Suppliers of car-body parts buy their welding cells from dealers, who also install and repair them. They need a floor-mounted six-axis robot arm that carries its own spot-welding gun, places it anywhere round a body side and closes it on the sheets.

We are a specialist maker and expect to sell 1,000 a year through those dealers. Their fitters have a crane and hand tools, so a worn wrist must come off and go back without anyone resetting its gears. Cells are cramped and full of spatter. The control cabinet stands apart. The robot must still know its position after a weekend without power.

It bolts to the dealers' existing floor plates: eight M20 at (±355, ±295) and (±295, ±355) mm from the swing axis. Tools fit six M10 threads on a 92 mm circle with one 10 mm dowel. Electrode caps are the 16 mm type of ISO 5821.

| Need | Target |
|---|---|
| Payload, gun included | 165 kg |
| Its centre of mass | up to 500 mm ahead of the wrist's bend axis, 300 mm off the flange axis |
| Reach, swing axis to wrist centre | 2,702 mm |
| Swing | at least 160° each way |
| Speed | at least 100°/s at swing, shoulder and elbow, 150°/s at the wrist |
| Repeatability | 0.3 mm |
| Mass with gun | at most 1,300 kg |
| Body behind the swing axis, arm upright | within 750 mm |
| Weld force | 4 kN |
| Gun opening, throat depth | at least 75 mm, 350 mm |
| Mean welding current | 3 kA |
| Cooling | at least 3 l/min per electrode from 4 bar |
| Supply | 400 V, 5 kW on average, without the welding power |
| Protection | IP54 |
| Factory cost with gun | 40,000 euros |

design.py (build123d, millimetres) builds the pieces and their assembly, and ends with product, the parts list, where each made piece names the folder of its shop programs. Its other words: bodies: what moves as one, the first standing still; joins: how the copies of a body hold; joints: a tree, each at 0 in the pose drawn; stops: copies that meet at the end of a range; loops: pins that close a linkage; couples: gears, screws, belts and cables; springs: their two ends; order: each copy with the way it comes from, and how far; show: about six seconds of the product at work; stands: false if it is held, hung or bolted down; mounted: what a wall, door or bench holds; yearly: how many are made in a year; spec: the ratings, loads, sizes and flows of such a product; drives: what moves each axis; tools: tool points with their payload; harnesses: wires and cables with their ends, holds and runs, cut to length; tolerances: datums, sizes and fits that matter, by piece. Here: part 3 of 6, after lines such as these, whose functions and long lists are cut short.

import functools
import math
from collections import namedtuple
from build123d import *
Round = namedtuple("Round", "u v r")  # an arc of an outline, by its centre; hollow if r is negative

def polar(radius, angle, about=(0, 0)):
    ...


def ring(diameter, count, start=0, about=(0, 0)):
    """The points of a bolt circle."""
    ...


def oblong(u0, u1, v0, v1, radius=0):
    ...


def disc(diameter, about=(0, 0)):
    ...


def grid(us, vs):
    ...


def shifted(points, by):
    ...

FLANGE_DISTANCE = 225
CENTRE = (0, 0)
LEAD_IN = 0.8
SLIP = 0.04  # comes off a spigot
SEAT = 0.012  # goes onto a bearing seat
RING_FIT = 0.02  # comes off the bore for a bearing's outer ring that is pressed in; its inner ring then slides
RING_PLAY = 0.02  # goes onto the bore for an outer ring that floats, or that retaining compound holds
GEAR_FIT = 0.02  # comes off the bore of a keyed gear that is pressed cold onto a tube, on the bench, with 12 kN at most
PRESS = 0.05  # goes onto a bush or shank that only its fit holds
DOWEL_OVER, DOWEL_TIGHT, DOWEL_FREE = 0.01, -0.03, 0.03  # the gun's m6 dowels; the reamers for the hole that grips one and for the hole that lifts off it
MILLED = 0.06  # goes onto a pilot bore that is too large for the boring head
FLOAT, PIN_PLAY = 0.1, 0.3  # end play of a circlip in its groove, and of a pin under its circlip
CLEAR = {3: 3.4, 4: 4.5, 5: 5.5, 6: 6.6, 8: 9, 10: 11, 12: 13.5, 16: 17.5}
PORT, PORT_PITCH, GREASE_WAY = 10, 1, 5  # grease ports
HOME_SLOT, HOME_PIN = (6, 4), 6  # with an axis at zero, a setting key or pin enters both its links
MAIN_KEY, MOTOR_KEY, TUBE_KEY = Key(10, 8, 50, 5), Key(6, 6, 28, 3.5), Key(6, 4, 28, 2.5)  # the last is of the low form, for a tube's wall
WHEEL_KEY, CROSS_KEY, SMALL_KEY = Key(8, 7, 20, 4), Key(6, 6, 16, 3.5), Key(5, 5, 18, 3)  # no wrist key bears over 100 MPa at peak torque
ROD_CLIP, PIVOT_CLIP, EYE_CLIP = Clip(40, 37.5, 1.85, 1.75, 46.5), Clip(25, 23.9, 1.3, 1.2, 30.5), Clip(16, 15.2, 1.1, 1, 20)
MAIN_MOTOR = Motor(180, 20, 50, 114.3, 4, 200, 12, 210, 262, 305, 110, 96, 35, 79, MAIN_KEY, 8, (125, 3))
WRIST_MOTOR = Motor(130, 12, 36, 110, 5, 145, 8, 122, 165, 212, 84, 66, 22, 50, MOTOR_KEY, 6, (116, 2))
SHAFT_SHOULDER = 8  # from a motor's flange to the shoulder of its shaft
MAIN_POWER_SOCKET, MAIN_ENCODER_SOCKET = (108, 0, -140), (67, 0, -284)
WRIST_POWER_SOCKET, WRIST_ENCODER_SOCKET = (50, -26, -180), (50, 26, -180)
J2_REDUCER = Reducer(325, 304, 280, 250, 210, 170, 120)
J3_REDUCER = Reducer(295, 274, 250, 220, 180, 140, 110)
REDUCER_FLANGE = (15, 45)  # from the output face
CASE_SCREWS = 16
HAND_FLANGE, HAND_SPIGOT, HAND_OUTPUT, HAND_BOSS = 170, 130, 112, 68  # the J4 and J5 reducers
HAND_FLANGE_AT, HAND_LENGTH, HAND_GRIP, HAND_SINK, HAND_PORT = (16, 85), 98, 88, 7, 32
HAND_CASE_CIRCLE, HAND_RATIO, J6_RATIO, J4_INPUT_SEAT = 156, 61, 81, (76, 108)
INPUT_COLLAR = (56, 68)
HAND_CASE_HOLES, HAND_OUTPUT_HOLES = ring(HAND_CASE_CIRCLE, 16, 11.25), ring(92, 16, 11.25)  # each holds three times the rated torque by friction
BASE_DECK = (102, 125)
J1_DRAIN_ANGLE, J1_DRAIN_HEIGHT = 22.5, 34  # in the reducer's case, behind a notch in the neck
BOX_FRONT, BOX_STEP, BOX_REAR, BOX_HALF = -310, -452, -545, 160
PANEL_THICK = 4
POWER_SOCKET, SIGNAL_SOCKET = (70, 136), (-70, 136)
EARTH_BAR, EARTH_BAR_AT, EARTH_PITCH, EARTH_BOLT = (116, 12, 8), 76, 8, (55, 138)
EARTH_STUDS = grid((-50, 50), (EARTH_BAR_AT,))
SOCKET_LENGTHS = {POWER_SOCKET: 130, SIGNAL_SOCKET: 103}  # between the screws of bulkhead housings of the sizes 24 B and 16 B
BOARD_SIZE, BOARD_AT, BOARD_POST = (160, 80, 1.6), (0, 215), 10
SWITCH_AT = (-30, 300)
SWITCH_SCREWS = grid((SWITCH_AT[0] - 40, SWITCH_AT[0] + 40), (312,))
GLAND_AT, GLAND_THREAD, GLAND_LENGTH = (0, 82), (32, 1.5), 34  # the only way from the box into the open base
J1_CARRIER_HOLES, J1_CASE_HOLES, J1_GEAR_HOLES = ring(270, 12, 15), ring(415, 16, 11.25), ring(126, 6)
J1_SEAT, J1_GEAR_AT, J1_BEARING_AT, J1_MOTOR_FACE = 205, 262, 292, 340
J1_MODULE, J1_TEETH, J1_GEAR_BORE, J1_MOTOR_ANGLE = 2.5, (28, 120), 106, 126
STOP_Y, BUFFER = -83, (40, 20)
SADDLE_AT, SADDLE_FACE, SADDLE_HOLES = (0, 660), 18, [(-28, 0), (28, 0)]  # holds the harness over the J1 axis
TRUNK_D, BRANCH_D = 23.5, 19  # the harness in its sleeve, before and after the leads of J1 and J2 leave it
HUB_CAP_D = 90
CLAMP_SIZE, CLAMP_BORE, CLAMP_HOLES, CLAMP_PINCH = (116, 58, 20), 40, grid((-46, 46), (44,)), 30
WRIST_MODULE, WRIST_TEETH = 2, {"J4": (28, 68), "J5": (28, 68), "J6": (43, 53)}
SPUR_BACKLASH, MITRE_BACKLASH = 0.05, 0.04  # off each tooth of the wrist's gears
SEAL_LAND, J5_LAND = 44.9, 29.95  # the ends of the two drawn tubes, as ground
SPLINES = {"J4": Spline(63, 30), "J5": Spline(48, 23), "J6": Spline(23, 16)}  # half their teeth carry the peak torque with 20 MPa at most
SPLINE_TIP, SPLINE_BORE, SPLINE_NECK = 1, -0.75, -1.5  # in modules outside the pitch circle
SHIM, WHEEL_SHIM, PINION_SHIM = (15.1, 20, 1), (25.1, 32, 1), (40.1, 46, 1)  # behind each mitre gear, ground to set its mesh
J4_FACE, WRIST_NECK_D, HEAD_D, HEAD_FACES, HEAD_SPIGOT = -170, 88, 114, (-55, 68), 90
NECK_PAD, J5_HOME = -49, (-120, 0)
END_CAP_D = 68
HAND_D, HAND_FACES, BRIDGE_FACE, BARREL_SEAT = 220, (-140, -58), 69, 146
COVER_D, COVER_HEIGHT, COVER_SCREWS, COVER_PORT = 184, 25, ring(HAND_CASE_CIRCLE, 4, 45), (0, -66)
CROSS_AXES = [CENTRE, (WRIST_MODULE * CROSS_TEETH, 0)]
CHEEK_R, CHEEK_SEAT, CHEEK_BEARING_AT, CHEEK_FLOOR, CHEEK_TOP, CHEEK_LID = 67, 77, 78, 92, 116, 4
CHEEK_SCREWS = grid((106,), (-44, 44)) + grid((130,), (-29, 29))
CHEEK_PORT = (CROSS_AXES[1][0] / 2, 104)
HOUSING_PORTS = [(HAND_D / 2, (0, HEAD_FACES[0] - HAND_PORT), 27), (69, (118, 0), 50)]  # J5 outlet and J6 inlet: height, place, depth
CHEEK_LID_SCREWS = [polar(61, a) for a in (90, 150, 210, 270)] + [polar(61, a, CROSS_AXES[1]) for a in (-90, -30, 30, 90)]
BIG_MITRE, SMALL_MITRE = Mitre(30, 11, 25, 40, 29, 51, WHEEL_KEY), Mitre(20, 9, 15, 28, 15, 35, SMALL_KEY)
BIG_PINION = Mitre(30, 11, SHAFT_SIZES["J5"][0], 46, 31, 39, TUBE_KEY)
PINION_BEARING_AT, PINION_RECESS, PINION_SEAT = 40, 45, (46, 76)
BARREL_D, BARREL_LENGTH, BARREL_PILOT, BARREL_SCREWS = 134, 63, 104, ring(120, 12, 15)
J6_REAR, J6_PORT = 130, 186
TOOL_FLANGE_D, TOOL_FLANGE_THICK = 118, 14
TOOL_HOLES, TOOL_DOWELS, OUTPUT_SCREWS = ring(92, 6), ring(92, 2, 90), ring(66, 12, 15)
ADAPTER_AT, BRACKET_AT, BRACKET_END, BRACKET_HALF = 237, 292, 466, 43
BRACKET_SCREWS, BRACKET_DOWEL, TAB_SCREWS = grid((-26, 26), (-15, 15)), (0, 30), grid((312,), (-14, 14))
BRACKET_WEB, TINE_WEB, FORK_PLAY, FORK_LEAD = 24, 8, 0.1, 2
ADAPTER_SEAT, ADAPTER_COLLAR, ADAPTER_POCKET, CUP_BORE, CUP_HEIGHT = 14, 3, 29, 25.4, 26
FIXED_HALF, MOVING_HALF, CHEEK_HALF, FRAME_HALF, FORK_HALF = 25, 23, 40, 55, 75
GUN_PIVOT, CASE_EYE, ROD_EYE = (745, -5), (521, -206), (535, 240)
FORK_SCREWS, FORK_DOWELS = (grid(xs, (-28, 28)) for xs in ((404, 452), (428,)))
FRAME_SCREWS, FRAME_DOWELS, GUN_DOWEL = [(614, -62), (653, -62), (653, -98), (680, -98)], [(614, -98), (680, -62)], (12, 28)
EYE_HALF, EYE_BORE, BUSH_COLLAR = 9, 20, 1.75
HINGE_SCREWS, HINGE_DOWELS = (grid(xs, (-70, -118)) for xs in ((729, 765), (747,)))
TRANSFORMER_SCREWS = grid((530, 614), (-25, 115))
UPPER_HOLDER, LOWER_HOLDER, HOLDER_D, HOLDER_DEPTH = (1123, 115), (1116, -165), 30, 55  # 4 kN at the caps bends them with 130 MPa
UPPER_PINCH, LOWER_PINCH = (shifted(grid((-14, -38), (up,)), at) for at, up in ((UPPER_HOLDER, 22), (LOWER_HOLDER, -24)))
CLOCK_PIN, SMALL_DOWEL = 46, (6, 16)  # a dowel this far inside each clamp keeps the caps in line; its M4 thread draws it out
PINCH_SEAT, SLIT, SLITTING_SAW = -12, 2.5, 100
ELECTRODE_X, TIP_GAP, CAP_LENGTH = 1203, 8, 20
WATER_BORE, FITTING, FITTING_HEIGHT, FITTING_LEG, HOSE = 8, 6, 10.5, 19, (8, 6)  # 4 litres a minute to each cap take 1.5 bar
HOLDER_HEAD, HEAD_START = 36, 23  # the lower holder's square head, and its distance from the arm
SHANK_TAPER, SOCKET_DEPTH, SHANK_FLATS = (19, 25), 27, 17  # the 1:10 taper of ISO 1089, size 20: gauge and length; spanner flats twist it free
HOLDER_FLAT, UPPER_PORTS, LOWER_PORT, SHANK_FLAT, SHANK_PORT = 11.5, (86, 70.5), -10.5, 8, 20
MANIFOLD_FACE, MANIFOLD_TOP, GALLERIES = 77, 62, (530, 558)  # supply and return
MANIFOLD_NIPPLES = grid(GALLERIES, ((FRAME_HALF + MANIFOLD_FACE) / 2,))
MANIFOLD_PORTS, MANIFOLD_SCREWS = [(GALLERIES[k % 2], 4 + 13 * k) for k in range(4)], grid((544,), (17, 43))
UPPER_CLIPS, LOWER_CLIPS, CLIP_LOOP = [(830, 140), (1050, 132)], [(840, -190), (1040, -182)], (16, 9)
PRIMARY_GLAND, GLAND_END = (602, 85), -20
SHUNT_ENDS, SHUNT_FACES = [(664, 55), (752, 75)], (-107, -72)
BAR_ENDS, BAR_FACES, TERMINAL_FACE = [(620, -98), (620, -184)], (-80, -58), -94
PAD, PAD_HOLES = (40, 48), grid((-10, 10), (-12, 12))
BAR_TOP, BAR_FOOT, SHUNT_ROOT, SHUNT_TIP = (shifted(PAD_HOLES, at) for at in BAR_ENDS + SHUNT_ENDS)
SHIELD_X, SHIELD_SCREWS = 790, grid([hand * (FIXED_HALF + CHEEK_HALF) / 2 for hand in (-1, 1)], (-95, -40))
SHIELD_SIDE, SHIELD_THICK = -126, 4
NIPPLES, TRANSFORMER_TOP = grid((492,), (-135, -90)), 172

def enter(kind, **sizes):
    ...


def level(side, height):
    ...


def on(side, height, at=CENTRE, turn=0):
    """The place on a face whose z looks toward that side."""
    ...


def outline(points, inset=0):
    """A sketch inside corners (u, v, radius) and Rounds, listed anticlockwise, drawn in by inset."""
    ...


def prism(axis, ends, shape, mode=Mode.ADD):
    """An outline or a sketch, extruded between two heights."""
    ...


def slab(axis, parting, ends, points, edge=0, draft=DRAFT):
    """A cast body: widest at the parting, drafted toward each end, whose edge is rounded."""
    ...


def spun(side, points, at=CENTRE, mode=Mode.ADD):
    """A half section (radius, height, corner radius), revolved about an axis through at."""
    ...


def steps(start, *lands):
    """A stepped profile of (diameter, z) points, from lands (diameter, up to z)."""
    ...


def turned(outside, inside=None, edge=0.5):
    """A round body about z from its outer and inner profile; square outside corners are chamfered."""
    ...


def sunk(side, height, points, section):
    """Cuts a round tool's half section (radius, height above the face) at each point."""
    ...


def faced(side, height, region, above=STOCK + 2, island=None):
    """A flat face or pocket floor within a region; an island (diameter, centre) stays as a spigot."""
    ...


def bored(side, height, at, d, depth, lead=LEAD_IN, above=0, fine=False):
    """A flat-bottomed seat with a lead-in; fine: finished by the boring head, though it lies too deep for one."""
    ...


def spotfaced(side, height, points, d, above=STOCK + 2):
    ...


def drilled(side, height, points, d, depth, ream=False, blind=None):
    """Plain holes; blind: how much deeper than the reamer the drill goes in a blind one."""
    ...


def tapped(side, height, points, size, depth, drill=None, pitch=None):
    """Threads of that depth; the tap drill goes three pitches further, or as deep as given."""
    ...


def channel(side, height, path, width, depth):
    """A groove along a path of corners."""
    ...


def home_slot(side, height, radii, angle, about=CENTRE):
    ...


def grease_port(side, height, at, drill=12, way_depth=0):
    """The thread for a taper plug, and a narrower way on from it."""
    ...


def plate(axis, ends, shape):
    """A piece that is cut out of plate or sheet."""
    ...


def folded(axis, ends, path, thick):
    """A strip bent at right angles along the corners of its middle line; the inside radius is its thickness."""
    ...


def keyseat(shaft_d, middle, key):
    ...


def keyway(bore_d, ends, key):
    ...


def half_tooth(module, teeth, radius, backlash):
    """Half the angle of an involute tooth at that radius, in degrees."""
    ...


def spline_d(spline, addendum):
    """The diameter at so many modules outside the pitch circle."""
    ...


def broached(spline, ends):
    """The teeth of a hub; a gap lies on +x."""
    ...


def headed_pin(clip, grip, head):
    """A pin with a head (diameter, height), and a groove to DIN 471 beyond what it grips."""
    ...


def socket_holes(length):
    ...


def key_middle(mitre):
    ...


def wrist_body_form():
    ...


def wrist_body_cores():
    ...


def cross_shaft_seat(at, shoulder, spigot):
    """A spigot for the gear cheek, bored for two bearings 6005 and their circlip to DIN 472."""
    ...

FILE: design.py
def make_wrist_body():
    with BuildPart() as body:
        add(wrist_body_form())
        add(wrist_body_cores(), mode=Mode.SUBTRACT)
        for side, height in (("-X", J4_FACE), ("-Y", HEAD_FACES[0])):
            faced(side, height, disc(160))
            bored(side, height, CENTRE, HAND_BOSS, 12)
            tapped(side, height, HAND_OUTPUT_HOLES, 8, 14, 16.5)
        cross_shaft_seat(CENTRE, HEAD_FACES[1], 65 - RING_PLAY)
        bored("+X", HEAD_D / 2, CENTRE, 64, 32, 0, 2)
        bored("+X", HEAD_D / 2, CENTRE, END_CAP_D, 19, 0, 2)
        bored("+X", -35, CENTRE, 62 + RING_PLAY, PINION_BEARING_AT + BEARING_SIZES["6908"][2] - 35, 0, fine=True)
        for side, hand in (("+Z", 1), ("-Z", -1)):
            grease_port(side, hand * HEAD_D / 2, CENTRE, 22)
        channel("+Y", HAND_OUTPUT / 2, [(J4_FACE - 4, 0), (J4_FACE + 14, 0)], HOME_SLOT[0], 2)  # the setting slot of J4
        drilled("-Y", NECK_PAD, [J5_HOME], HOME_PIN, 8, ream=True, blind=2)
    return body.part


@functools.cache
def bend_housing_form():
    outer, parting = HAND_FACES
    front = BARREL_SEAT + 5.5
    with BuildPart() as form:
        add(slab("Y", parting, [outer - 3], [Round(0, 0, HAND_D / 2 + 1), (112, -71, 50), (front, -71, 9), (front, 71, 9), (112, 71, 50)], 6, 1.2))
        add(slab("Y", parting, [BRIDGE_FACE + 3], [(59, 0, 20), (109, -71, 14), (front, -71, 9), (front, 71, 9), (109, 71, 14)], 0, 1.2))
        add(slab("Y", BRIDGE_FACE, [HEAD_SPIGOT + 3], disc(64, CROSS_AXES[1])))
        add(slab("Y", parting, [parting - 40], [(-134, 0, 8), (-95, -42, 8), (-95, 42, 8)], 4))  # the pointer for the zero mark
    return form.part


@functools.cache
def bend_housing_cores():
    with BuildPart() as room:
        spun("Y", [(0, -180), (79, -180), (82, -74), (62, -74), (62, HAND_FACES[1]), (0, HAND_FACES[1])])
    return [room.part]


def make_bend_housing():
    seat = HEAD_FACES[0] - HAND_FLANGE_AT[0]
    with BuildPart() as housing:
        add(bend_housing_form())
        add(bend_housing_cores(), mode=Mode.SUBTRACT)
        faced("-Y", HAND_FACES[0], oblong(-160, 200, -160, 160, 33))
        for hand in (-1, 1):  # a relieved corner above and below the barrel
            faced("-Y", HAND_FACES[0] + 4, shifted(oblong(118, 166, -24, 24, 11), (0, hand * 78)), 4)
        bored("-Y", HAND_FACES[0], CENTRE, HAND_FLANGE + 1, seat - HAND_FACES[0])
        bored("-Y", seat, CENTRE, HAND_SPIGOT + MILLED, HAND_FACES[1] - seat + 0.5)
        tapped("-Y", seat, HAND_CASE_HOLES, 6, 15)
        cross_shaft_seat(CROSS_AXES[1], BRIDGE_FACE, 58 - SLIP)
        spotfaced("+Y", -24, [CROSS_AXES[1]], 44, 54)
        tapped("+Y", BRIDGE_FACE, CHEEK_SCREWS, 8, 14)
        faced("+X", BARREL_SEAT, oblong(-190, 120, -120, 120, 33), 8)
        bored("+X", BARREL_SEAT, CENTRE, 44, 44, 0)
        bored("+X", BARREL_SEAT, CENTRE, BARREL_PILOT + MILLED, BARREL_SEAT - J6_REAR + 1)
        tapped("+X", BARREL_SEAT, BARREL_SCREWS, 6, 12, 15)
        for height, at, depth in HOUSING_PORTS:
            grease_port("+Z", height + 1, at, depth)
        drilled("+Y", HAND_FACES[1], [J5_HOME], HOME_PIN, 40, ream=True)
    return housing.part


@functools.cache
def wrist_cover_form():
    r = COVER_D / 2
    with BuildPart() as form:
        spun("Z", [(0, -3), (r, -3), (r - 0.5, 11, 3), (r - 17, COVER_HEIGHT, 4), (0, COVER_HEIGHT)])
        add(slab("Z", -3, [COVER_HEIGHT + 1], [Round(0, -92, 10), Round(*COVER_PORT, 14)], 2))
    return form.part


@functools.cache
def wrist_cover_cores():
    with BuildPart() as recess:
        spun("Z", [(0, -25), (68, -25), (70, -3), (68, 16, 4), (0, 16)])
        add(slab("Z", -3, (-25, 16), disc(16, COVER_PORT)))
    return [recess.part]


def make_wrist_cover():
    with BuildPart() as cover:
        add(wrist_cover_form())
        add(wrist_cover_cores(), mode=Mode.SUBTRACT)
        faced("-Z", 0, disc(260))
        drilled("-Z", 0, COVER_SCREWS, CLEAR[5], 8)
        spotfaced("+Z", 7, COVER_SCREWS, 10, COVER_HEIGHT - 6)
        tapped("+Z", COVER_HEIGHT + 1, [COVER_PORT], PORT, 12, COVER_HEIGHT + 2, PORT_PITCH)
    return cover.part


def make_gear_cheek():
    with BuildPart() as cheek:
        plate("Y", (BRIDGE_FACE, CHEEK_TOP), [Round(*at, CHEEK_R) for at in CROSS_AXES])
        faced("+Y", CHEEK_FLOOR, [Round(*at, CHEEK_R - 12) for at in CROSS_AXES], CHEEK_TOP - CHEEK_FLOOR)
        spotfaced("+Y", CHEEK_SEAT, CHEEK_SCREWS, 14, CHEEK_FLOOR - CHEEK_SEAT)
        drilled("+Y", CHEEK_SEAT, CHEEK_SCREWS, CLEAR[8], CHEEK_SEAT - BRIDGE_FACE)
        tapped("+Y", CHEEK_TOP, CHEEK_LID_SCREWS, 5, 11)
        bored("-Y", BRIDGE_FACE, CENTRE, 79, CHEEK_FLOOR - BRIDGE_FACE + 1, 0)
        bored("-Y", BRIDGE_FACE, CENTRE, 85 - RING_FIT, CHEEK_BEARING_AT + BEARING_SIZES["6813"][2] - BRIDGE_FACE)
        bored("-Y", BRIDGE_FACE, CROSS_AXES[1], 58, CHEEK_FLOOR - BRIDGE_FACE + 1)
        for side, height in (("+Z", CHEEK_R), ("-Z", -CHEEK_R)):
            tapped(side, height, [CHEEK_PORT], PORT, 14, 15, PORT_PITCH)
    return cheek.part


def make_cheek_lid():
    with BuildPart() as lid:
        plate("Y", (CHEEK_TOP, CHEEK_TOP + CHEEK_LID), [Round(*at, CHEEK_R + 1) for at in CROSS_AXES])
        drilled("-Y", CHEEK_TOP, CHEEK_LID_SCREWS, CLEAR[5], CHEEK_LID)
    return lid.part


def make_tool_flange():
    back = -TOOL_FLANGE_THICK
    with BuildPart() as flange:
        turned(steps(back - 3, (46 - SLIP, back), (TOOL_FLANGE_D - SLIP, 0)), steps(back - 3, (25, -6), (40, 0)))
        spotfaced("+Z", -8.5, OUTPUT_SCREWS, 14, 8.5)
        drilled("+Z", -8.5, OUTPUT_SCREWS, CLEAR[8], TOOL_FLANGE_THICK - 8.5)
        tapped("+Z", 0, TOOL_HOLES, 10, TOOL_FLANGE_THICK + 3, TOOL_FLANGE_THICK + 4)
        drilled("+Z", 0, TOOL_DOWELS[:1], 10, TOOL_FLANGE_THICK, ream=True)
        home_slot("+Z", 0, (55, 64), 270)
    return flange.part


# ================================================================ Gun
def make_insulator():
    thick = ADAPTER_AT - FLANGE_DISTANCE
    with BuildPart() as insulator:
        turned(steps(-14, (146, thick), (60 - 0.1, thick + 4)), steps(-14, (TOOL_FLANGE_D + 0.1, 0), (40, thick + 4)), LEAD_IN)
        drilled("+Z", thick, TOOL_HOLES, CLEAR[10], thick)
        drilled("+Z", thick, TOOL_DOWELS, 10, thick, ream=True)
    return insulator.part


def make_gun_adapter():
    length = BRACKET_AT - ADAPTER_AT
    with BuildPart() as adapter:
        turned(steps(0, (BARREL_D, 18), (124, length - 5), (BARREL_D, length), (30 - SLIP, length + 4)), steps(0, (60, 5), (20, length + 4)), LEAD_IN)
        spotfaced("+Z", ADAPTER_SEAT, TOOL_HOLES, ADAPTER_POCKET, length - ADAPTER_SEAT)
        drilled("+Z", ADAPTER_SEAT, TOOL_HOLES, CLEAR[12], ADAPTER_SEAT)
        drilled("-Z", 0, TOOL_DOWELS[1:], 10, 16, ream=True, blind=0)
        drilled("+Z", length, [BRACKET_DOWEL], 10, 14, ream=True, blind=3)
        tapped("+Z", length, BRACKET_SCREWS, 12, 25)
    return adapter.part


def make_insulating_bush():
    """A cup round washer and screw head, which a plug closes.

    Each screw is drawn to 30 kN: 86 MPa on the cup's floor, and friction alone then carries the peak torque of J6.
    """
    with BuildPart() as bush:
        turned(steps(1 - ADAPTER_SEAT, (CLEAR[12] - 0.2, 0), (ADAPTER_POCKET - 0.3, CUP_HEIGHT)), steps(1 - ADAPTER_SEAT, (10.2, ADAPTER_COLLAR), (CUP_BORE, CUP_HEIGHT)), 0.3)
    return bush.part


def make_gun_bracket():
    inner, seat = FRAME_HALF + FORK_PLAY / 2, FRAME_HALF + TINE_WEB
    half = [(BRACKET_AT, -54), (330, -54, 30), (376, -FORK_HALF, 30), (BRACKET_END, -FORK_HALF), (BRACKET_END, -inner - FORK_LEAD), (BRACKET_END - FORK_LEAD, -inner),
            (385, -inner, 20), (345, -42, 20), (BRACKET_AT + 32, -42, 11)]
    with BuildPart() as bracket:
        plate("Z", (-BRACKET_HALF, BRACKET_HALF), half + [(p[0], -p[1], *p[2:]) for p in reversed(half)])
        tapped("+Z", BRACKET_HALF, TAB_SCREWS, 6, 11)
        bored("-X", BRACKET_AT, CENTRE, 30, 5)
        drilled("-X", BRACKET_AT, [BRACKET_DOWEL], 10, 14, ream=True, blind=3)
        drilled("-X", BRACKET_AT, BRACKET_SCREWS, CLEAR[12], BRACKET_WEB + 1)
        spotfaced("+X", BRACKET_AT + BRACKET_WEB, BRACKET_SCREWS, 26, 16)
        for side, hand in (("+Y", 1), ("-Y", -1)):
            spotfaced(side, hand * seat, FORK_SCREWS, 22, FORK_HALF - seat)
            drilled(side, hand * seat, FORK_SCREWS, CLEAR[10], TINE_WEB)
            drilled(side, hand * FORK_HALF, FORK_DOWELS, GUN_DOWEL[0] + DOWEL_FREE, FORK_HALF - FRAME_HALF, ream=True)
    return bracket.part


def make_gun_frame():
    thick = FRAME_HALF - CHEEK_HALF
    side = [(390, -BRACKET_HALF, 5), (590, -BRACKET_HALF, 12), (600, -112, 8), (694, -112, 8), (694, -48, 8), (652, -36, 12), (640, 140, 12), (490, 165, 8), (490, BRACKET_HALF, 12), (390, BRACKET_HALF, 5)]
    with BuildPart() as frame:
        plate("Y", (0, thick), outline(side) - outline(disc(32, PRIMARY_GLAND)) - outline(shifted(oblong(0, 60, -11, 11), PRIMARY_GLAND)))  # the lead is laid in through a slot
        tapped("+Y", thick, MANIFOLD_SCREWS, 6, thick + 3)
        tapped("+Y", thick, FORK_SCREWS, 10, thick + 3)
        spotfaced("+Y", thick - 8, TRANSFORMER_SCREWS, 18, 8)
        drilled("+Y", thick, FRAME_SCREWS + TRANSFORMER_SCREWS, CLEAR[10], thick)
        drilled("+Y", thick, FORK_DOWELS, GUN_DOWEL[0] + DOWEL_TIGHT, thick, ream=True)
        drilled("+Y", thick, FRAME_DOWELS, GUN_DOWEL[0] + DOWEL_FREE, thick, ream=True)
    return frame.part

def make_hinge_cheek():
    thick = CHEEK_HALF - FIXED_HALF
    with BuildPart() as cheek:
        plate("Y", (0, thick), [(598, -112, 8), (640, -134, 8), (SHIELD_X, -134, 5), (SHIELD_X, 36, 30), (705, 36, 30), (640, -48, 10), (598, -48, 8)])
        drilled("+Y", thick, HINGE_SCREWS, CLEAR[10], thick)
        drilled("+Y", thick, [GUN_PIVOT], 25, thick, ream=True)
        drilled("+Y", thick, FRAME_DOWELS, GUN_DOWEL[0] + DOWEL_TIGHT, thick, ream=True)
        drilled("+Y", thick, HINGE_DOWELS, GUN_DOWEL[0] + DOWEL_FREE, thick, ream=True)
        tapped("+Y", thick, FRAME_SCREWS, 10, thick + 3)
        tapped("+X", SHIELD_X, [(thick / 2, z) for y, z in SHIELD_SCREWS if y > 0], 5, 11)
    return cheek.part


def arm_fittings(half, groove, eye, holder, pinch, clips):
    """What both gun arms have: a hose groove, an eye, the slit socket of the holder with its pinch screws, and threads for the hose clips."""
    channel("-Y", -half, groove, 6, 5)
    drilled("-Y", -half, groove[-1:], 11, 2 * half)
    drilled("-Y", -half, [eye], EYE_CLIP.shaft, 2 * half, ream=True)
    bored("+X", holder[0], (0, holder[1]), HOLDER_D, HOLDER_DEPTH)
    drilled("+Y", half, shifted([holder], (-CLOCK_PIN, 0)), SMALL_DOWEL[0] + DOWEL_TIGHT, half - 10, ream=True)
    spotfaced("-Y", PINCH_SEAT, pinch, 11, half + PINCH_SEAT)
    drilled("-Y", PINCH_SEAT, pinch, CLEAR[6], -PINCH_SEAT)
    tapped("+Y", half, pinch, 6, half + 3)
    tapped("+Y", half, clips, 5, 12)
    arbor = holder[1] + math.copysign((SLITTING_SAW + HOLDER_D) / 2 - 1.5, pinch[0][1] - holder[1])
    channel("+Y", SLIT / 2, [(holder[0] + SLITTING_SAW / 2, arbor), (holder[0] - HOLDER_DEPTH + 2, arbor)], SLITTING_SAW, SLIT)


def make_fixed_arm():
    side = [(499, -236, 20), (774, -236, 100), (LOWER_HOLDER[0], -203, 5), (LOWER_HOLDER[0], -136, 3), (SHIELD_X - 2, -136, 12), (SHIELD_X - 2, -50, 6), (706, -50, 6),
            (706, -138, 12), (619, -140, 20), (575, -184, 20), (499, -184, 20)]
    with BuildPart() as arm:
        plate("Y", (-FIXED_HALF, FIXED_HALF), side)
        arm_fittings(FIXED_HALF, [(727, -238), (727, -188), (756, -162), (1007, -162)], CASE_EYE, LOWER_HOLDER, LOWER_PINCH, LOWER_CLIPS)
        tapped("-Y", -FIXED_HALF, HINGE_SCREWS, 10, 2 * FIXED_HALF + 3)
        drilled("-Y", -FIXED_HALF, HINGE_DOWELS, GUN_DOWEL[0] + DOWEL_TIGHT, 2 * FIXED_HALF, ream=True)
        tapped("-Y", -FIXED_HALF, BAR_FOOT, 8, 26)
        faced("-Z", -183, oblong(470, 552, -11, 11, 10.5), 53)
    return arm.part


def make_moving_arm():
    side = [Round(*GUN_PIVOT, 36), (786, 86, 12), (UPPER_HOLDER[0], 86, 3), (UPPER_HOLDER[0], 144, 5), (775, 187, 50), (686, 270, 60), (514, 270, 14), (514, 212, 10), (586, 212, 20), (688, 92, 60)]
    with BuildPart() as arm:
        plate("Y", (-MOVING_HALF, MOVING_HALF), side)
        arm_fittings(MOVING_HALF, [(609, 272), (731, 118), (1019, 118)], ROD_EYE, UPPER_HOLDER, UPPER_PINCH, UPPER_CLIPS)
        bored("-Y", -MOVING_HALF, GUN_PIVOT, 32, 2 * MOVING_HALF + 0.5)
        tapped("-Y", -MOVING_HALF, SHUNT_TIP, 8, 20)
        faced("+Z", 211, oblong(485, 566, -11, 11, 10.5), 59)
    return arm.part


# The welding current goes from one terminal through shunt, post, moving arm and holder to the upper cap, and comes back through
# the fixed arm and the current bar. Laminate bushes keep it out of the hinge and out of the actuator.
def laminate_bush(bore, outer, length, collar):
    with BuildPart() as bush:
        turned(steps(-length, (outer + PRESS, 0), (collar, BUSH_COLLAR)), steps(-length, (bore + PRESS, BUSH_COLLAR)), 0.4)  # the bore closes by the fit
    return bush.part


def make_pivot_bush():
    return laminate_bush(PIVOT_CLIP.shaft, 32, MOVING_HALF - 1, 48)


def make_eye_bush():
    return laminate_bush(EYE_CLIP.shaft, EYE_BORE, EYE_HALF - 0.5, 32)


def make_pivot_pin():
    return headed_pin(PIVOT_CLIP, 2 * CHEEK_HALF, (36, 8))


def make_upper_eye_pin():
    return headed_pin(EYE_CLIP, 2 * MOVING_HALF, (26, 5))


def make_lower_eye_pin():
    return headed_pin(EYE_CLIP, 2 * FIXED_HALF, (26, 5))


# Water enters each holder behind the collar of its tube, runs through the tube onto the inside of the cap, and returns round it.
HOLDER_BEND, UPPER_SHANK_TOP = 45, 40
LOWER_SHANK_FOOT = LOWER_HOLDER[1] + HOLDER_HEAD / 2
TUBE_STARTS = (81, LOWER_SHANK_FOOT - SHANK_TAPER[1])


def water_ports(flat, points):
    wall = flat - WATER_BORE / 2
    spotfaced("+Y", flat, points, 14)
    tapped("+Y", flat, points, FITTING, wall + 2.5, wall + 4.5)


def taper(height):
    """A shank's diameter at that height above the mouth of its socket."""
    return SHANK_TAPER[0] + height / 10


def taper_socket(side, height, at):
    wall = [(taper(-SOCKET_DEPTH) / 2, -SOCKET_DEPTH), (taper(-0.5) / 2, -0.5), (taper(0) / 2 + 0.5, 0)]
    enter("socket", mouth=side, height=height, at=at, wall=wall)
    sunk(side, height, [at], [(0, -SOCKET_DEPTH), *wall, (0, 0)])


def make_upper_holder():
    x, z = UPPER_HOLDER
    with BuildPart() as holder:
        with BuildLine(Plane.XZ):
            FilletPolyline((x - HOLDER_DEPTH, z), (ELECTRODE_X, z), (ELECTRODE_X, UPPER_SHANK_TOP), radius=HOLDER_BEND)
        with BuildSketch(Plane.YZ.offset(x - HOLDER_DEPTH)):
            with Locations((0, z)):
                Circle(HOLDER_D / 2)
        sweep()
        drilled("-Z", UPPER_SHANK_TOP, [(ELECTRODE_X, 0)], WATER_BORE, UPPER_PORTS[0] + 4 - UPPER_SHANK_TOP, blind=0)
        taper_socket("-Z", UPPER_SHANK_TOP, (ELECTRODE_X, 0))
        water_ports(HOLDER_FLAT, grid((ELECTRODE_X,), UPPER_PORTS))
        drilled("+Y", HOLDER_D / 2, [(x - CLOCK_PIN, z)], SMALL_DOWEL[0] + DOWEL_FREE, 9, ream=True, blind=2)
    return holder.part


def make_lower_holder():
    reach, half = ELECTRODE_X - LOWER_HOLDER[0], HOLDER_HEAD / 2
    with BuildPart() as holder:
        turned(steps(-HOLDER_DEPTH, (HOLDER_D - SLIP, reach)))
        prism("Z", (HEAD_START, reach + 15), oblong(-half, half, -half, half))
        drilled("+X", HOLDER_D / 2, [(0, -CLOCK_PIN)], SMALL_DOWEL[0] + DOWEL_FREE, 9, ream=True, blind=2)
        taper_socket("+Y", half, (0, reach))
        bored("+Y", half, (0, reach), 14, half - LOWER_PORT + 3.5, 0)
        tapped("+X", half, [(LOWER_PORT, reach)], FITTING, half - 4.5, half - 2.5)
    return holder.part


def shank(length, port=False):
    """From the holder's face to the electrode cap, on the 1:10 taper of ISO 5821; a gap behind the cap takes the tool that lifts it off.

    The welding force drives it 0.3 into its seat. 500 N sideways at the lower cap bend its root with 110 MPa.
    """
    foot, tip = -SHANK_TAPER[1], length + 8
    with BuildPart() as body:
        turned([(taper(foot + 0.3), foot), (taper(10), 9.7), (16, length - 2), (12.22, length - 2), (11.22, tip)])
        for side, end in (("-Z", foot), ("+Z", tip)):
            drilled(side, end, [CENTRE], WATER_BORE, (tip - foot) / 2 + 1)
        for side, hand in (("+X", 1), ("-X", -1)):
            channel(side, hand * 10, [(-12, 7), (12, 7)], 8, 10 - SHANK_FLATS / 2)
        if port:
            water_ports(SHANK_FLAT, [(0, SHANK_PORT)])
    return body.part


def make_upper_shank():
    return shank(UPPER_SHANK_TOP - TIP_GAP / 2 - CAP_LENGTH)


def make_lower_shank():
    return shank(-TIP_GAP / 2 - CAP_LENGTH - LOWER_SHANK_FOOT, port=True)


def make_water_manifold():
    with BuildPart() as block:
        prism("Y", (FRAME_HALF, MANIFOLD_FACE), oblong(GALLERIES[0] - 14, GALLERIES[1] + 14, MANIFOLD_TOP - 70, MANIFOLD_TOP))
        tapped("+Z", MANIFOLD_TOP, MANIFOLD_NIPPLES, PORT, 12, 62, PORT_PITCH)
        tapped("+Y", MANIFOLD_FACE, MANIFOLD_PORTS, FITTING, 9.5, 11.5)
        drilled("+Y", MANIFOLD_FACE, MANIFOLD_SCREWS, CLEAR[6], MANIFOLD_FACE - FRAME_HALF)
    return block.part


def make_dress_tab():
    with BuildPart() as tab:
        folded("Y", (-26, 26), [(BRACKET_AT + 30, BRACKET_HALF + 1.5), (BRACKET_AT + 3, BRACKET_HALF + 1.5), (BRACKET_AT + 3, 80)], 3)
        drilled("+Z", BRACKET_HALF + 3, TAB_SCREWS, CLEAR[6], 3)
        drilled("+X", BRACKET_AT + 4.5, grid((-14, 14), (70,)), CLEAR[6], 3)
    return tab.part


def contact_pad(at, radius=0):
    return shifted(oblong(-PAD[0] / 2, PAD[0] / 2, -PAD[1] / 2, PAD[1] / 2, radius), at)


def make_shunt_post():
    with BuildPart() as post:
        prism("Y", (SHUNT_FACES[1], -MOVING_HALF), contact_pad(CENTRE))
        drilled("-Y", SHUNT_FACES[1], PAD_HOLES, CLEAR[8], -MOVING_HALF - SHUNT_FACES[1])
    return post.part


def make_current_bar():
    """880 mm2: at 3.5 kA it makes 25 W, which flow off into the water-cooled transformer."""
    ((x, top), (_, foot)), (outer, inner), half = BAR_ENDS, BAR_FACES, PAD[1] / 2
    section = [(outer, foot - half), (-FIXED_HALF, foot - half), (-FIXED_HALF, foot + half), (inner, foot + half, 11), (inner, top + half), (outer, top + half)]
    with BuildPart() as bar:
        plate("X", (x - PAD[0] / 2, x + PAD[0] / 2), section)
        tapped("-Y", outer, BAR_TOP, 8, inner - outer + 3)
        drilled("-Y", outer, BAR_FOOT, CLEAR[8], -FIXED_HALF - outer)
    return bar.part


def make_spatter_shield():
    """Clear sheet in front of the hinge, bent round the shunt."""
    front = SHIELD_X + SHIELD_THICK / 2
    with BuildPart() as shield:
        folded("Z", (-130, 120), [(front, 60), (front, SHIELD_SIDE), (650, SHIELD_SIDE)], SHIELD_THICK)
        prism("X", (640, 800), [(-140, -122), (60, -122, 10), (60, 72, 10), (-40, 72, 10), (-70, 112, 10), (-140, 112)], Mode.INTERSECT)
        prism("Y", (-140, 70), [(700, -122, 10), (800, -122), (800, 112), (720, 112, 10), (656, 80, 10), (656, -60, 10), (700, -60, 10)], Mode.INTERSECT)
        drilled("-X", SHIELD_X, SHIELD_SCREWS, CLEAR[5], SHIELD_THICK)
    return shield.part


# ================================================================ Bought units, by their catalogue sizes
def tube(outer, inner, start, end, mode=Mode.ADD):
    spun("Z", oblong(inner / 2, outer / 2, start, end), mode=mode)


def holes(points, d, start, end):
    sunk("+Z", 0, points, oblong(0, d / 2, start, end))


def radial_port(place, depth):
    """A unit's grease port, at the place of its plug."""
    with BuildPart() as port:
        turned(steps(-depth, (GREASE_WAY, -10), (PORT, 1)), edge=0)
    add(place * port.part, mode=Mode.SUBTRACT)


def sleeve(outer, inner, start, end):
    with BuildPart() as body:
        tube(outer, inner, start, end)
    return body.part


def hexagon(flats, at=CENTRE):
    return ring(flats / math.cos(math.pi / 6), 6, 0, at)


def octagon(motor):
    half = motor.square / 2 - 2
    return [(a * u, a * v, 3) for a in (1, -1) for u, v in ((half, motor.corner - half), (half, half - motor.corner), (half - motor.corner, half), (motor.corner - half, half))]


def seal_groove(o_ring, face, inward):
    bore, cord = o_ring
    tube(bore + 2 * cord, bore - 0.8 * cord, *sorted((face, face + inward * 0.8 * cord)), Mode.SUBTRACT)


def motor_stator(motor):
    with BuildPart() as stator:
        prism("Z", (-motor.flange, 0), oblong(-motor.square / 2, motor.square / 2, -motor.square / 2, motor.square / 2, 10))
        prism("Z", (-motor.stator, -motor.flange), octagon(motor))
        tube(motor.pilot - SLIP, 0, 0, motor.spigot)
        tube(motor.shaft + 6.1, 0, -motor.stator, motor.spigot, Mode.SUBTRACT)
        tube(motor.rotor + 2, 0, 14 - motor.stator, -motor.flange - 14, Mode.SUBTRACT)
        holes(ring(motor.circle, 4, 45), CLEAR[motor.screw], -motor.flange, 0)
        seal_groove(motor.seal, 0, -1)
        holes(ring(motor.circle - motor.screw, 4, 45), 3 * motor.screw, -motor.stator, -motor.flange)  # a flute along each corner
        if motor is MAIN_MOTOR:  # an angled M23 socket
            x, y, z = MAIN_POWER_SOCKET
            prism("Z", (z + 12, z + 44), oblong(motor.square / 2 - 3, x + 14, y - 14, y + 14, 4))
            prism("Z", (z, z + 12), disc(23, (x, y)))
    return stator.part


def motor_key_middle(motor):
    return motor.reach - 4 - motor.key.length / 2


def motor_rotor(motor):
    with BuildPart() as rotor:
        turned(steps(15 - motor.cap, (10, -motor.brake), (motor.shaft + 6, 15 - motor.stator), (motor.rotor, -motor.flange - 15), (motor.shaft + 6, SHAFT_SHOULDER), (motor.shaft, motor.reach)), edge=0)
        keyseat(motor.shaft, motor_key_middle(motor), motor.key)
        tube(motor.end_screw, 0, motor.reach - 22, motor.reach, Mode.SUBTRACT)
    return rotor.part


def motor_brake(motor):
    with BuildPart() as brake:
        prism("Z", (-motor.brake, -motor.stator), octagon(motor))
        tube(motor.shaft + 7, 0, -motor.brake, -motor.stator, Mode.SUBTRACT)
        if motor is WRIST_MOTOR:  # an M17 and an M12 socket
            for (x, y, z), d in ((WRIST_POWER_SOCKET, 17), (WRIST_ENCODER_SOCKET, 12)):
                prism("Z", (z, -motor.brake), disc(d, (x, y)))
    return brake.part


def motor_encoder(motor):
    with BuildPart() as encoder:
        spun("Z", [(0, -motor.cap), (motor.cap_d / 2 - 1, -motor.cap, 8), (motor.cap_d / 2, -motor.brake), (0, -motor.brake)])
        tube(motor.shaft + 7, 0, 12 - motor.cap, -motor.brake, Mode.SUBTRACT)
        if motor is MAIN_MOTOR:  # an M12 socket
            x, y, z = MAIN_ENCODER_SOCKET
            prism("X", (motor.cap_d / 2 - 5, x), disc(12, (y, z)))
    return encoder.part


def make_main_motor_stator():
    return motor_stator(MAIN_MOTOR)


def make_main_motor_rotor():
    return motor_rotor(MAIN_MOTOR)


def make_main_motor_brake():
    return motor_brake(MAIN_MOTOR)


def make_main_motor_encoder():
    return motor_encoder(MAIN_MOTOR)


def make_wrist_motor_stator():
    return motor_stator(WRIST_MOTOR)


def make_wrist_motor_rotor():
    return motor_rotor(WRIST_MOTOR)


def make_wrist_motor_brake():
    return motor_brake(WRIST_MOTOR)


def make_wrist_motor_encoder():
    return motor_encoder(WRIST_MOTOR)


# Each reducer stands on its output face; its cranks, discs and main bearings lie inside the carrier's outline.
J1_O_RING, J2_O_RING, J3_O_RING, HAND_O_RING = (215, 3), (178, 3), (148, 3), (104, 1.5)  # the last lies outside its through screws
J1_FLANGE, J1_SUN_FLANGE, J1_CASE_D = J1_SEAT - BASE_DECK[1], J1_GEAR_AT - BASE_DECK[1], 392
CASE_PORTS = {"J1": Rot(0, 0, J1_DRAIN_ANGLE) * on("+X", J1_CASE_D / 2, (0, J1_DRAIN_HEIGHT)), "Wrist": on("+X", HAND_FLANGE / 2, (0, HAND_PORT)), "J6": on("+X", BARREL_D / 2, (0, J6_PORT))}


def make_j1_reducer_case():
    with BuildPart() as case:
        turned(steps(6, (J1_CASE_D, J1_FLANGE - 30), (440, J1_FLANGE), (370 - SLIP, J1_FLANGE + 20), (354, 120)), steps(6, (360, 18), (330.1, 120)), 1)
        holes(J1_CASE_HOLES, CLEAR[12], J1_FLANGE - 30, J1_FLANGE)
        radial_port(CASE_PORTS["J1"], 33)
    return case.part


def make_j1_reducer_carrier():
    with BuildPart() as carrier:
        turned(steps(-5, (200 - SLIP, 0), (330, 118)), steps(-5, (95, 5), (84, 11), (130.1, 118)), 1)
        holes(J1_CARRIER_HOLES, 16, 0, 32)
        seal_groove(J1_O_RING, 0, 1)
    return carrier.part


def make_j1_reducer_input():
    top = J1_BEARING_AT + 13 - BASE_DECK[1]
    with BuildPart() as sun:
        turned(steps(12, (130, 121), (150, J1_SUN_FLANGE), (J1_GEAR_BORE - SLIP, top - 13), (100 + SEAT, top - 0.5)), steps(12, (82, top - 0.5)))
        holes(J1_GEAR_HOLES, 8, J1_SUN_FLANGE - 13, J1_SUN_FLANGE)
    return sun.part


def reducer_case(size):
    near, far = REDUCER_FLANGE
    with BuildPart() as case:
        turned(steps(4, (size.spigot + 2, near), (size.flange, far), (size.spigot - SLIP, far + 20), (size.spigot - 14, size.length)), steps(4, (size.output + 20, 16), (size.output + 0.1, size.length)), 1)
        holes(ring(size.circle, CASE_SCREWS, 11.25), CLEAR[12], near, far)
    return case.part


def reducer_carrier(size, o_ring):
    with BuildPart() as carrier:
        turned(steps(-5, (size.boss - SLIP, 0), (size.output, size.length - 2)), steps(-5, (40, 40), (33, 92), (53, size.length - 2)), 1)
        holes(ring(size.output_circle, 16, 11.25), 16, 0, 30)
        seal_groove(o_ring, 0, 1)
    return carrier.part


def make_j2_reducer_case():
    return reducer_case(J2_REDUCER)


def make_j2_reducer_carrier():
    return reducer_carrier(J2_REDUCER, J2_O_RING)


def make_j3_reducer_case():
    return reducer_case(J3_REDUCER)


def make_j3_reducer_carrier():
    return reducer_carrier(J3_REDUCER, J3_O_RING)


INPUT_GEAR_END, END_THREAD = 132, 14


def make_j2_reducer_input():
    """The input gear, which comes with the reducer and is keyed to the motor's shaft."""
    with BuildPart() as gear:
        turned(steps(SHAFT_SHOULDER, (52, 92), (32, INPUT_GEAR_END)), steps(SHAFT_SHOULDER, (MAIN_MOTOR.shaft, MAIN_MOTOR.reach + 1), (CLEAR[8], INPUT_GEAR_END)))
        keyway(MAIN_MOTOR.shaft, (SHAFT_SHOULDER, MAIN_MOTOR.reach), MAIN_KEY)
    return gear.part


def make_j3_reducer_input():
    return make_j2_reducer_input()


def make_wrist_reducer_case():
    near, far = HAND_FLANGE_AT
    with BuildPart() as case:
        turned(steps(3, (HAND_SPIGOT - SLIP, near), (HAND_FLANGE, far), (HAND_SPIGOT - SLIP, HAND_LENGTH)), steps(3, (124, 10), (HAND_OUTPUT + 0.1, HAND_LENGTH)))
        holes(HAND_CASE_HOLES, CLEAR[6], near, far)
        holes(HAND_CASE_HOLES, 11, near, near + HAND_SINK)
        holes(HAND_CASE_HOLES, 11, far - HAND_SINK, far)
        holes(COVER_SCREWS, 5, far - 12, far)
        radial_port(CASE_PORTS["Wrist"], 31)
        home_slot("-Z", near, (70, 88), 0)
    return case.part


def make_wrist_reducer_carrier():
    with BuildPart() as carrier:
        turned(steps(-3, (HAND_BOSS - SLIP, 0), (HAND_OUTPUT, HAND_LENGTH - 2)),
               steps(-3, (47 + RING_PLAY, 9), (44.1, INPUT_COLLAR[0] - FLOAT), (52.1, INPUT_COLLAR[1] + FLOAT), (44.1, HAND_LENGTH - 2)))
        holes(HAND_OUTPUT_HOLES, CLEAR[8], 0, HAND_GRIP)
        holes(HAND_OUTPUT_HOLES, 14, HAND_GRIP, HAND_LENGTH)
        seal_groove(HAND_O_RING, 0, 1)
    return carrier.part


def make_j4_reducer_input():
    with BuildPart() as sun:
        turned(steps(12, (44, INPUT_COLLAR[0]), (52, INPUT_COLLAR[1]), (44, J4_INPUT_SEAT[1])), steps(12, (33, J4_INPUT_SEAT[0]), (spline_d(SPLINES["J4"], SPLINE_BORE), J4_INPUT_SEAT[1])))
        broached(SPLINES["J4"], J4_INPUT_SEAT)
    return sun.part


def make_j5_reducer_input():
    """From the wrist centre outward."""
    with BuildPart() as sun:
        turned(steps(BIG_MITRE.front, (BIG_MITRE.bore + SEAT, 64), (31, 67), (44, 151)))
        tube(6, 0, BIG_MITRE.front, BIG_MITRE.front + END_THREAD, Mode.SUBTRACT)
        keyseat(BIG_MITRE.bore, key_middle(BIG_MITRE), WHEEL_KEY)
    return sun.part


J6_OUTPUT = FLANGE_DISTANCE - TOOL_FLANGE_THICK


def make_j6_reducer_case():
    """From the wrist centre outward, as its carrier."""
    end = BARREL_SEAT + BARREL_LENGTH
    with BuildPart() as case:
        turned(steps(J6_REAR, (BARREL_PILOT - SLIP, BARREL_SEAT), (BARREL_D, end)), steps(J6_REAR, (94.1, end - 7), (106, end)))
        holes(BARREL_SCREWS, CLEAR[6], BARREL_SEAT, BARREL_SEAT + 50)
        holes(BARREL_SCREWS, 11, BARREL_SEAT + 50, end)
        radial_port(CASE_PORTS["J6"], 22)
        home_slot("+Z", end, (60, 70), 270)
    return case.part


def make_j6_reducer_carrier():
    with BuildPart() as carrier:
        turned(steps(J6_REAR, (94, J6_OUTPUT)))
        tube(34, 0, J6_REAR, J6_REAR + 9, Mode.SUBTRACT)
        tube(20.1, 0, J6_REAR, BARREL_SEAT + 31, Mode.SUBTRACT)
        tube(46, 0, J6_OUTPUT - 4, J6_OUTPUT, Mode.SUBTRACT)
        holes(OUTPUT_SCREWS, 8, J6_OUTPUT - 18, J6_OUTPUT)
    return carrier.part


def make_j6_reducer_input():
    """From the apex of its mitre gear."""
    with BuildPart() as sun:
        turned(steps(SMALL_MITRE.front, (SMALL_MITRE.bore + SEAT, SMALL_MITRE.back + SHIM[2]), (20, BARREL_SEAT + 30 - CROSS_AXES[1][0])))
        tube(5, 0, SMALL_MITRE.front, SMALL_MITRE.front + END_THREAD, Mode.SUBTRACT)
        keyseat(SMALL_MITRE.bore, key_middle(SMALL_MITRE), SMALL_KEY)
    return sun.part


def mitre_gear(mitre, shank=(), bores=None):
    """About z, with the apex of its pitch cone at the origin and a tooth on +x; shank, bores: its lands behind the hub, and inside."""
    inside = steps(mitre.front, *(bores or [(mitre.bore, mitre.back)]))
    cone, virtual = WRIST_MODULE * mitre.teeth / math.sqrt(2), mitre.teeth * math.sqrt(2)
    toe = 1 - mitre.face / cone

    def meridian(addendum, scale=1.0):
        return (cone + addendum) * scale / math.sqrt(2), (cone - addendum) * scale / math.sqrt(2)

    def gap(scale):
        flank = [polar((cone + a) * scale, 180 / virtual - half_tooth(WRIST_MODULE, virtual, cone + a, MITRE_BACKLASH)) for a in (-2.5, -1, 0.5, 2.4)]
        back_cone = Plane((0, 0, cone * math.sqrt(2) * scale), (1, 0, -1), (1, 0, 1))
        return back_cone * outline([(u, -v) for u, v in flank] + flank[::-1])

    heel, inner = meridian(-4), meridian(-3.2, toe)
    with BuildPart() as cutter:
        loft([gap(toe - 0.05), gap(1.05)], ruled=True)
    with BuildPart() as gear:
        spun("Z", [(inner[0] - 1, mitre.front), inner, meridian(WRIST_MODULE, toe), meridian(WRIST_MODULE), heel, (mitre.hub / 2, heel[1] + 3), (mitre.hub / 2, mitre.back),
                   *((d / 2, z) for d, z in steps(mitre.back, *shank) + inside[::-1])])
        add([Rot(0, 0, 360 * (k + 0.5) / mitre.teeth) * cutter.part for k in range(mitre.teeth)], mode=Mode.SUBTRACT)
        keyway(mitre.bore, (inside[-2][1] - 1, inside[-1][1]), mitre.key)
    return gear.part


def make_large_mitre_gear():
    return mitre_gear(BIG_MITRE)


def make_large_mitre_pinion():
    """Its shank runs in the wrist body's bearing and takes the J5 shaft; its recess holds the front bearing of the J6 shaft."""
    bore, _, width = BEARING_SIZES["6908"]
    return mitre_gear(BIG_PINION, [(bore + SEAT, PINION_BEARING_AT + width), (bore - 0.2, PINION_SEAT[1])],
                      [(BEARING_SIZES["6002"][1] + RING_PLAY, PINION_RECESS), (28, PINION_SEAT[0]), (J5_LAND - SEAT - GEAR_FIT, PINION_SEAT[1])])


def make_small_mitre_gear():
    return mitre_gear(SMALL_MITRE)


def make_washer(bore, outer, thick):
    return sleeve(outer, bore, 0, thick)


def make_end_cap():
    return sleeve(END_CAP_D, 0, 38, 46)


def make_hub_cap():
    return sleeve(HUB_CAP_D, 0, 0, 10)


def make_needle_bearing():
    return sleeve(50, 40, 0, 20)


def circlip(outer, inner, thick=1.75):
    with BuildPart() as clip:
        tube(outer, inner, 0, thick)
        prism("Z", (0, thick), oblong(0, outer, -thick, thick), Mode.SUBTRACT)
    return clip.part


def make_bore_circlip():
    return circlip(49.5, 41.5)


def make_pin_circlip(clip):
    return circlip(clip.outer, clip.groove, clip.thick)


def make_gear_circlip():
    return circlip(23.4, 19, 1.2)


def make_buffer():
    with BuildPart() as buffer:
        turned(steps(-15, (8, 0), BUFFER), edge=1)
    return buffer.part


def make_grease_plug():
    with BuildPart() as plug:
        turned(steps(-8, (PORT, 0), (14, 3)))
        prism("Z", (-2, 3), hexagon(5), Mode.SUBTRACT)
    return plug.part


def make_taper_plug():
    with BuildPart() as plug:
        turned(steps(-8, (PORT, 0)))
        prism("Z", (-4, 0), hexagon(5), Mode.SUBTRACT)
    return plug.part


def make_harness_bush():
    """A bell mouth at each end leads the bundle into its loop."""
    thick, r = CLAMP_SIZE[2], CLAMP_BORE / 2
    with BuildPart() as bush:
        spun("Z", [(BRANCH_D / 2, -12, 7), (r + 4, -12, 2), (r + 4, 0), (r, 0), (r, thick), (r + 4, thick), (r + 4, thick + 12, 2), (BRANCH_D / 2, thick + 12, 7)])
    return bush.part


def saddle_middle(bore):
    return bore / 2 + 4


def saddle_clamp(bore):
    middle = saddle_middle(bore)
    with BuildPart() as saddle:
        prism("Z", (0, 3), oblong(-36, 36, -10, 10, 4))
        spun("Y", oblong(0, middle - 0.5, -13, 13), (0, middle))
        spun("Y", [(0, -13), (middle - 1.5, -13), (bore / 2, -8, 8), (bore / 2, 8, 8), (middle - 1.5, 13), (0, 13)], (0, middle), Mode.SUBTRACT)
        holes(SADDLE_HOLES, CLEAR[6], 0, 3)
    return saddle.part


def make_harness_saddle():
    return saddle_clamp(TRUNK_D)


def make_small_saddle():
    return saddle_clamp(BRANCH_D)


def make_earth_bar():
    length, width, thick = EARTH_BAR
    with BuildPart() as bar:
        prism("Z", (0, thick), oblong(-length / 2, length / 2, -width / 2, width / 2))
        holes(shifted(EARTH_STUDS, (0, -EARTH_BAR_AT)), CLEAR[6], 0, thick)
    return bar.part


def make_dress_plug():
    with BuildPart() as plug:
        spun("Z", [(0, -6), (15.5, -6), (16.8, -3), (16, -3), (16, 0), (22, 0), (22, 4), (14, 5), (13, 16, 6), (0, 16)])
    return plug.part


def panel_socket(length):
    half = length / 2
    with BuildPart() as socket:
        prism("Z", (0, 4), oblong(-half - 5, half + 5, -21.5, 21.5, 4))
        prism("Z", (4, 28), oblong(5 - half, half - 5, -21, 21, 4))
        prism("Z", (-14, 0), oblong(9.5 - half, half - 9.5, -17, 17, 3))
        prism("Z", (14, 28), oblong(8.5 - half, half - 8.5, -18, 18, 2), Mode.SUBTRACT)
        holes(socket_holes(length), CLEAR[4], 0, 4)
    return socket.part


def make_power_socket():
    return panel_socket(SOCKET_LENGTHS[POWER_SOCKET])


def make_bulkhead_socket():
    return panel_socket(SOCKET_LENGTHS[SIGNAL_SOCKET])


def make_harness_gland():
    """It clamps the screen and the sleeve of the harness; the gaps between the wires are potted."""
    with BuildPart() as gland:
        turned(steps(-12, (GLAND_THREAD[0], 0), (35, GLAND_LENGTH)))
        for ends in ((0, 6), (12, GLAND_LENGTH - 8)):
            prism("Z", ends, hexagon(36))
        tube(TRUNK_D, 0, -12, GLAND_LENGTH, Mode.SUBTRACT)
    return gland.part


def make_zone_switch():
    y, z = SWITCH_AT
    with BuildPart() as switch:
        prism("X", (BOX_STEP, BOX_STEP + 6), oblong(y - 48, y + 48, z, z + 34, 4))
        prism("Z", (z - 6, z + 52), oblong(BOX_STEP + 4, BOX_STEP + 62, y - 30, y + 30, 14))
        drilled("+X", BOX_STEP + 6, SWITCH_SCREWS, CLEAR[5], 6)
    return switch.part


def make_standoff():
    return sleeve(4.2, 3, 0, PANEL_THICK + BOARD_POST)

def make_transformer():
    with BuildPart() as transformer:
        prism("Z", (-48, 148), oblong(514, 630, -165, -FRAME_HALF, 6))
        prism("Z", (148, TRANSFORMER_TOP), [(512, -170), (650, -170), (650, -FRAME_HALF - 2), (470, -FRAME_HALF - 2), (470, -152), (512, -152)])
        for x in (536, 592):  # hose hooks
            prism("Y", (-171, -165), [(x, 88, 5), (x + 18, 88, 2), (x + 18, 96, 2), (x + 7, 96, 2), (x + 7, 122, 2), (x, 122, 2)])
        sunk("-Y", -165, grid((572,), (-40, 100)), oblong(0, 4, -6, 0))
        for face, d, points in ((-140, 16, grid((540, 586), (-88,))), (TERMINAL_FACE, 9, grid((648, 668), (-72, -90)))):  # screw heads
            for at in points:
                prism("Y", (face - d / 2, face), outline(disc(d, at)) - outline(hexagon(d / 2, at)))
        for at in grid((534, 560, 586), (-150,)):
            prism("Z", (TRANSFORMER_TOP, TRANSFORMER_TOP + 11), hexagon(16, at))
        prism("Y", (SHUNT_FACES[1], -FRAME_HALF - 2), oblong(630, 686, 29, 81, 2))  # the two secondary terminals
        prism("Y", (TERMINAL_FACE, BAR_FACES[0]), oblong(599, 684, -123, -60, 3))
        prism("Z", (-76, -48), oblong(526, 636, -150, BAR_FACES[0] - 2, 4))
        prism("Z", (-120, -76), oblong(526, 598, -140, -80, 4))  # the rectifier
        sunk("+Y", -FRAME_HALF, TRANSFORMER_SCREWS, oblong(0, 5, -20, 0))
        sunk("-Y", SHUNT_FACES[1], SHUNT_ROOT, oblong(0, 4, -15, 0))
        drilled("-Y", TERMINAL_FACE, BAR_TOP, CLEAR[8], BAR_FACES[0] - TERMINAL_FACE)
        prism("Y", (-FRAME_HALF, GLAND_END), disc(30, PRIMARY_GLAND))
        holes(NIPPLES, PORT, TRANSFORMER_TOP - 12, TRANSFORMER_TOP)
    return transformer.part


def make_hose_nipple():
    with BuildPart() as nipple:
        turned(steps(-9, (PORT, 0), (15, 44), (19, 58), (11, 78)), steps(-9, (6, 78)))
        prism("Z", (0, 14), outline(hexagon(19)) - outline(disc(8)))
    return nipple.part


def make_angled_nipple():
    with BuildPart() as nipple:
        turned(steps(-9, (PORT, 0), (15, 50)))
        prism("Z", (0, 14), hexagon(19))
        with BuildLine(Plane.XZ) as spout:
            FilletPolyline((0, 40), (-28, 40), (-28, 98), radius=14)
        for d, mode in ((9, Mode.ADD), (5.5, Mode.SUBTRACT)):
            sweep(level("X", 0) * outline(disc(d, (0, 40))), spout.line, mode=mode)
        tube(6, 0, -9, 44, Mode.SUBTRACT)
    return nipple.part


def make_hose_elbow():
    leg = (0, FITTING_HEIGHT)
    with BuildPart() as elbow:
        turned(steps(-4, (FITTING, 0), (10, 3), (13.6, 18)), edge=0.3)
        prism("X", (0, FITTING_LEG), disc(13, leg))
        prism("X", (-3, FITTING_LEG), disc(HOSE[1], leg), Mode.SUBTRACT)
        tube(4, 0, -4, FITTING_HEIGHT, Mode.SUBTRACT)
    return elbow.part


def water_tube(length):
    """From its collar to its tip, which is cut aslant so that the cap can't shut it."""
    with BuildPart() as body:
        turned(steps(0, (WATER_BORE + SLIP, 6), (5, length)), steps(0, (4, length)), 0)
        prism("Y", (-3, 3), [(-3, length - 4), (3, length), (3, length + 1), (-3, length + 1)], Mode.SUBTRACT)
    return body.part


def make_upper_water_tube():
    return water_tube(TUBE_STARTS[0] - TIP_GAP / 2 - CAP_LENGTH / 2)


def make_lower_water_tube():
    return water_tube(-TUBE_STARTS[1] - TIP_GAP / 2 - CAP_LENGTH / 2)
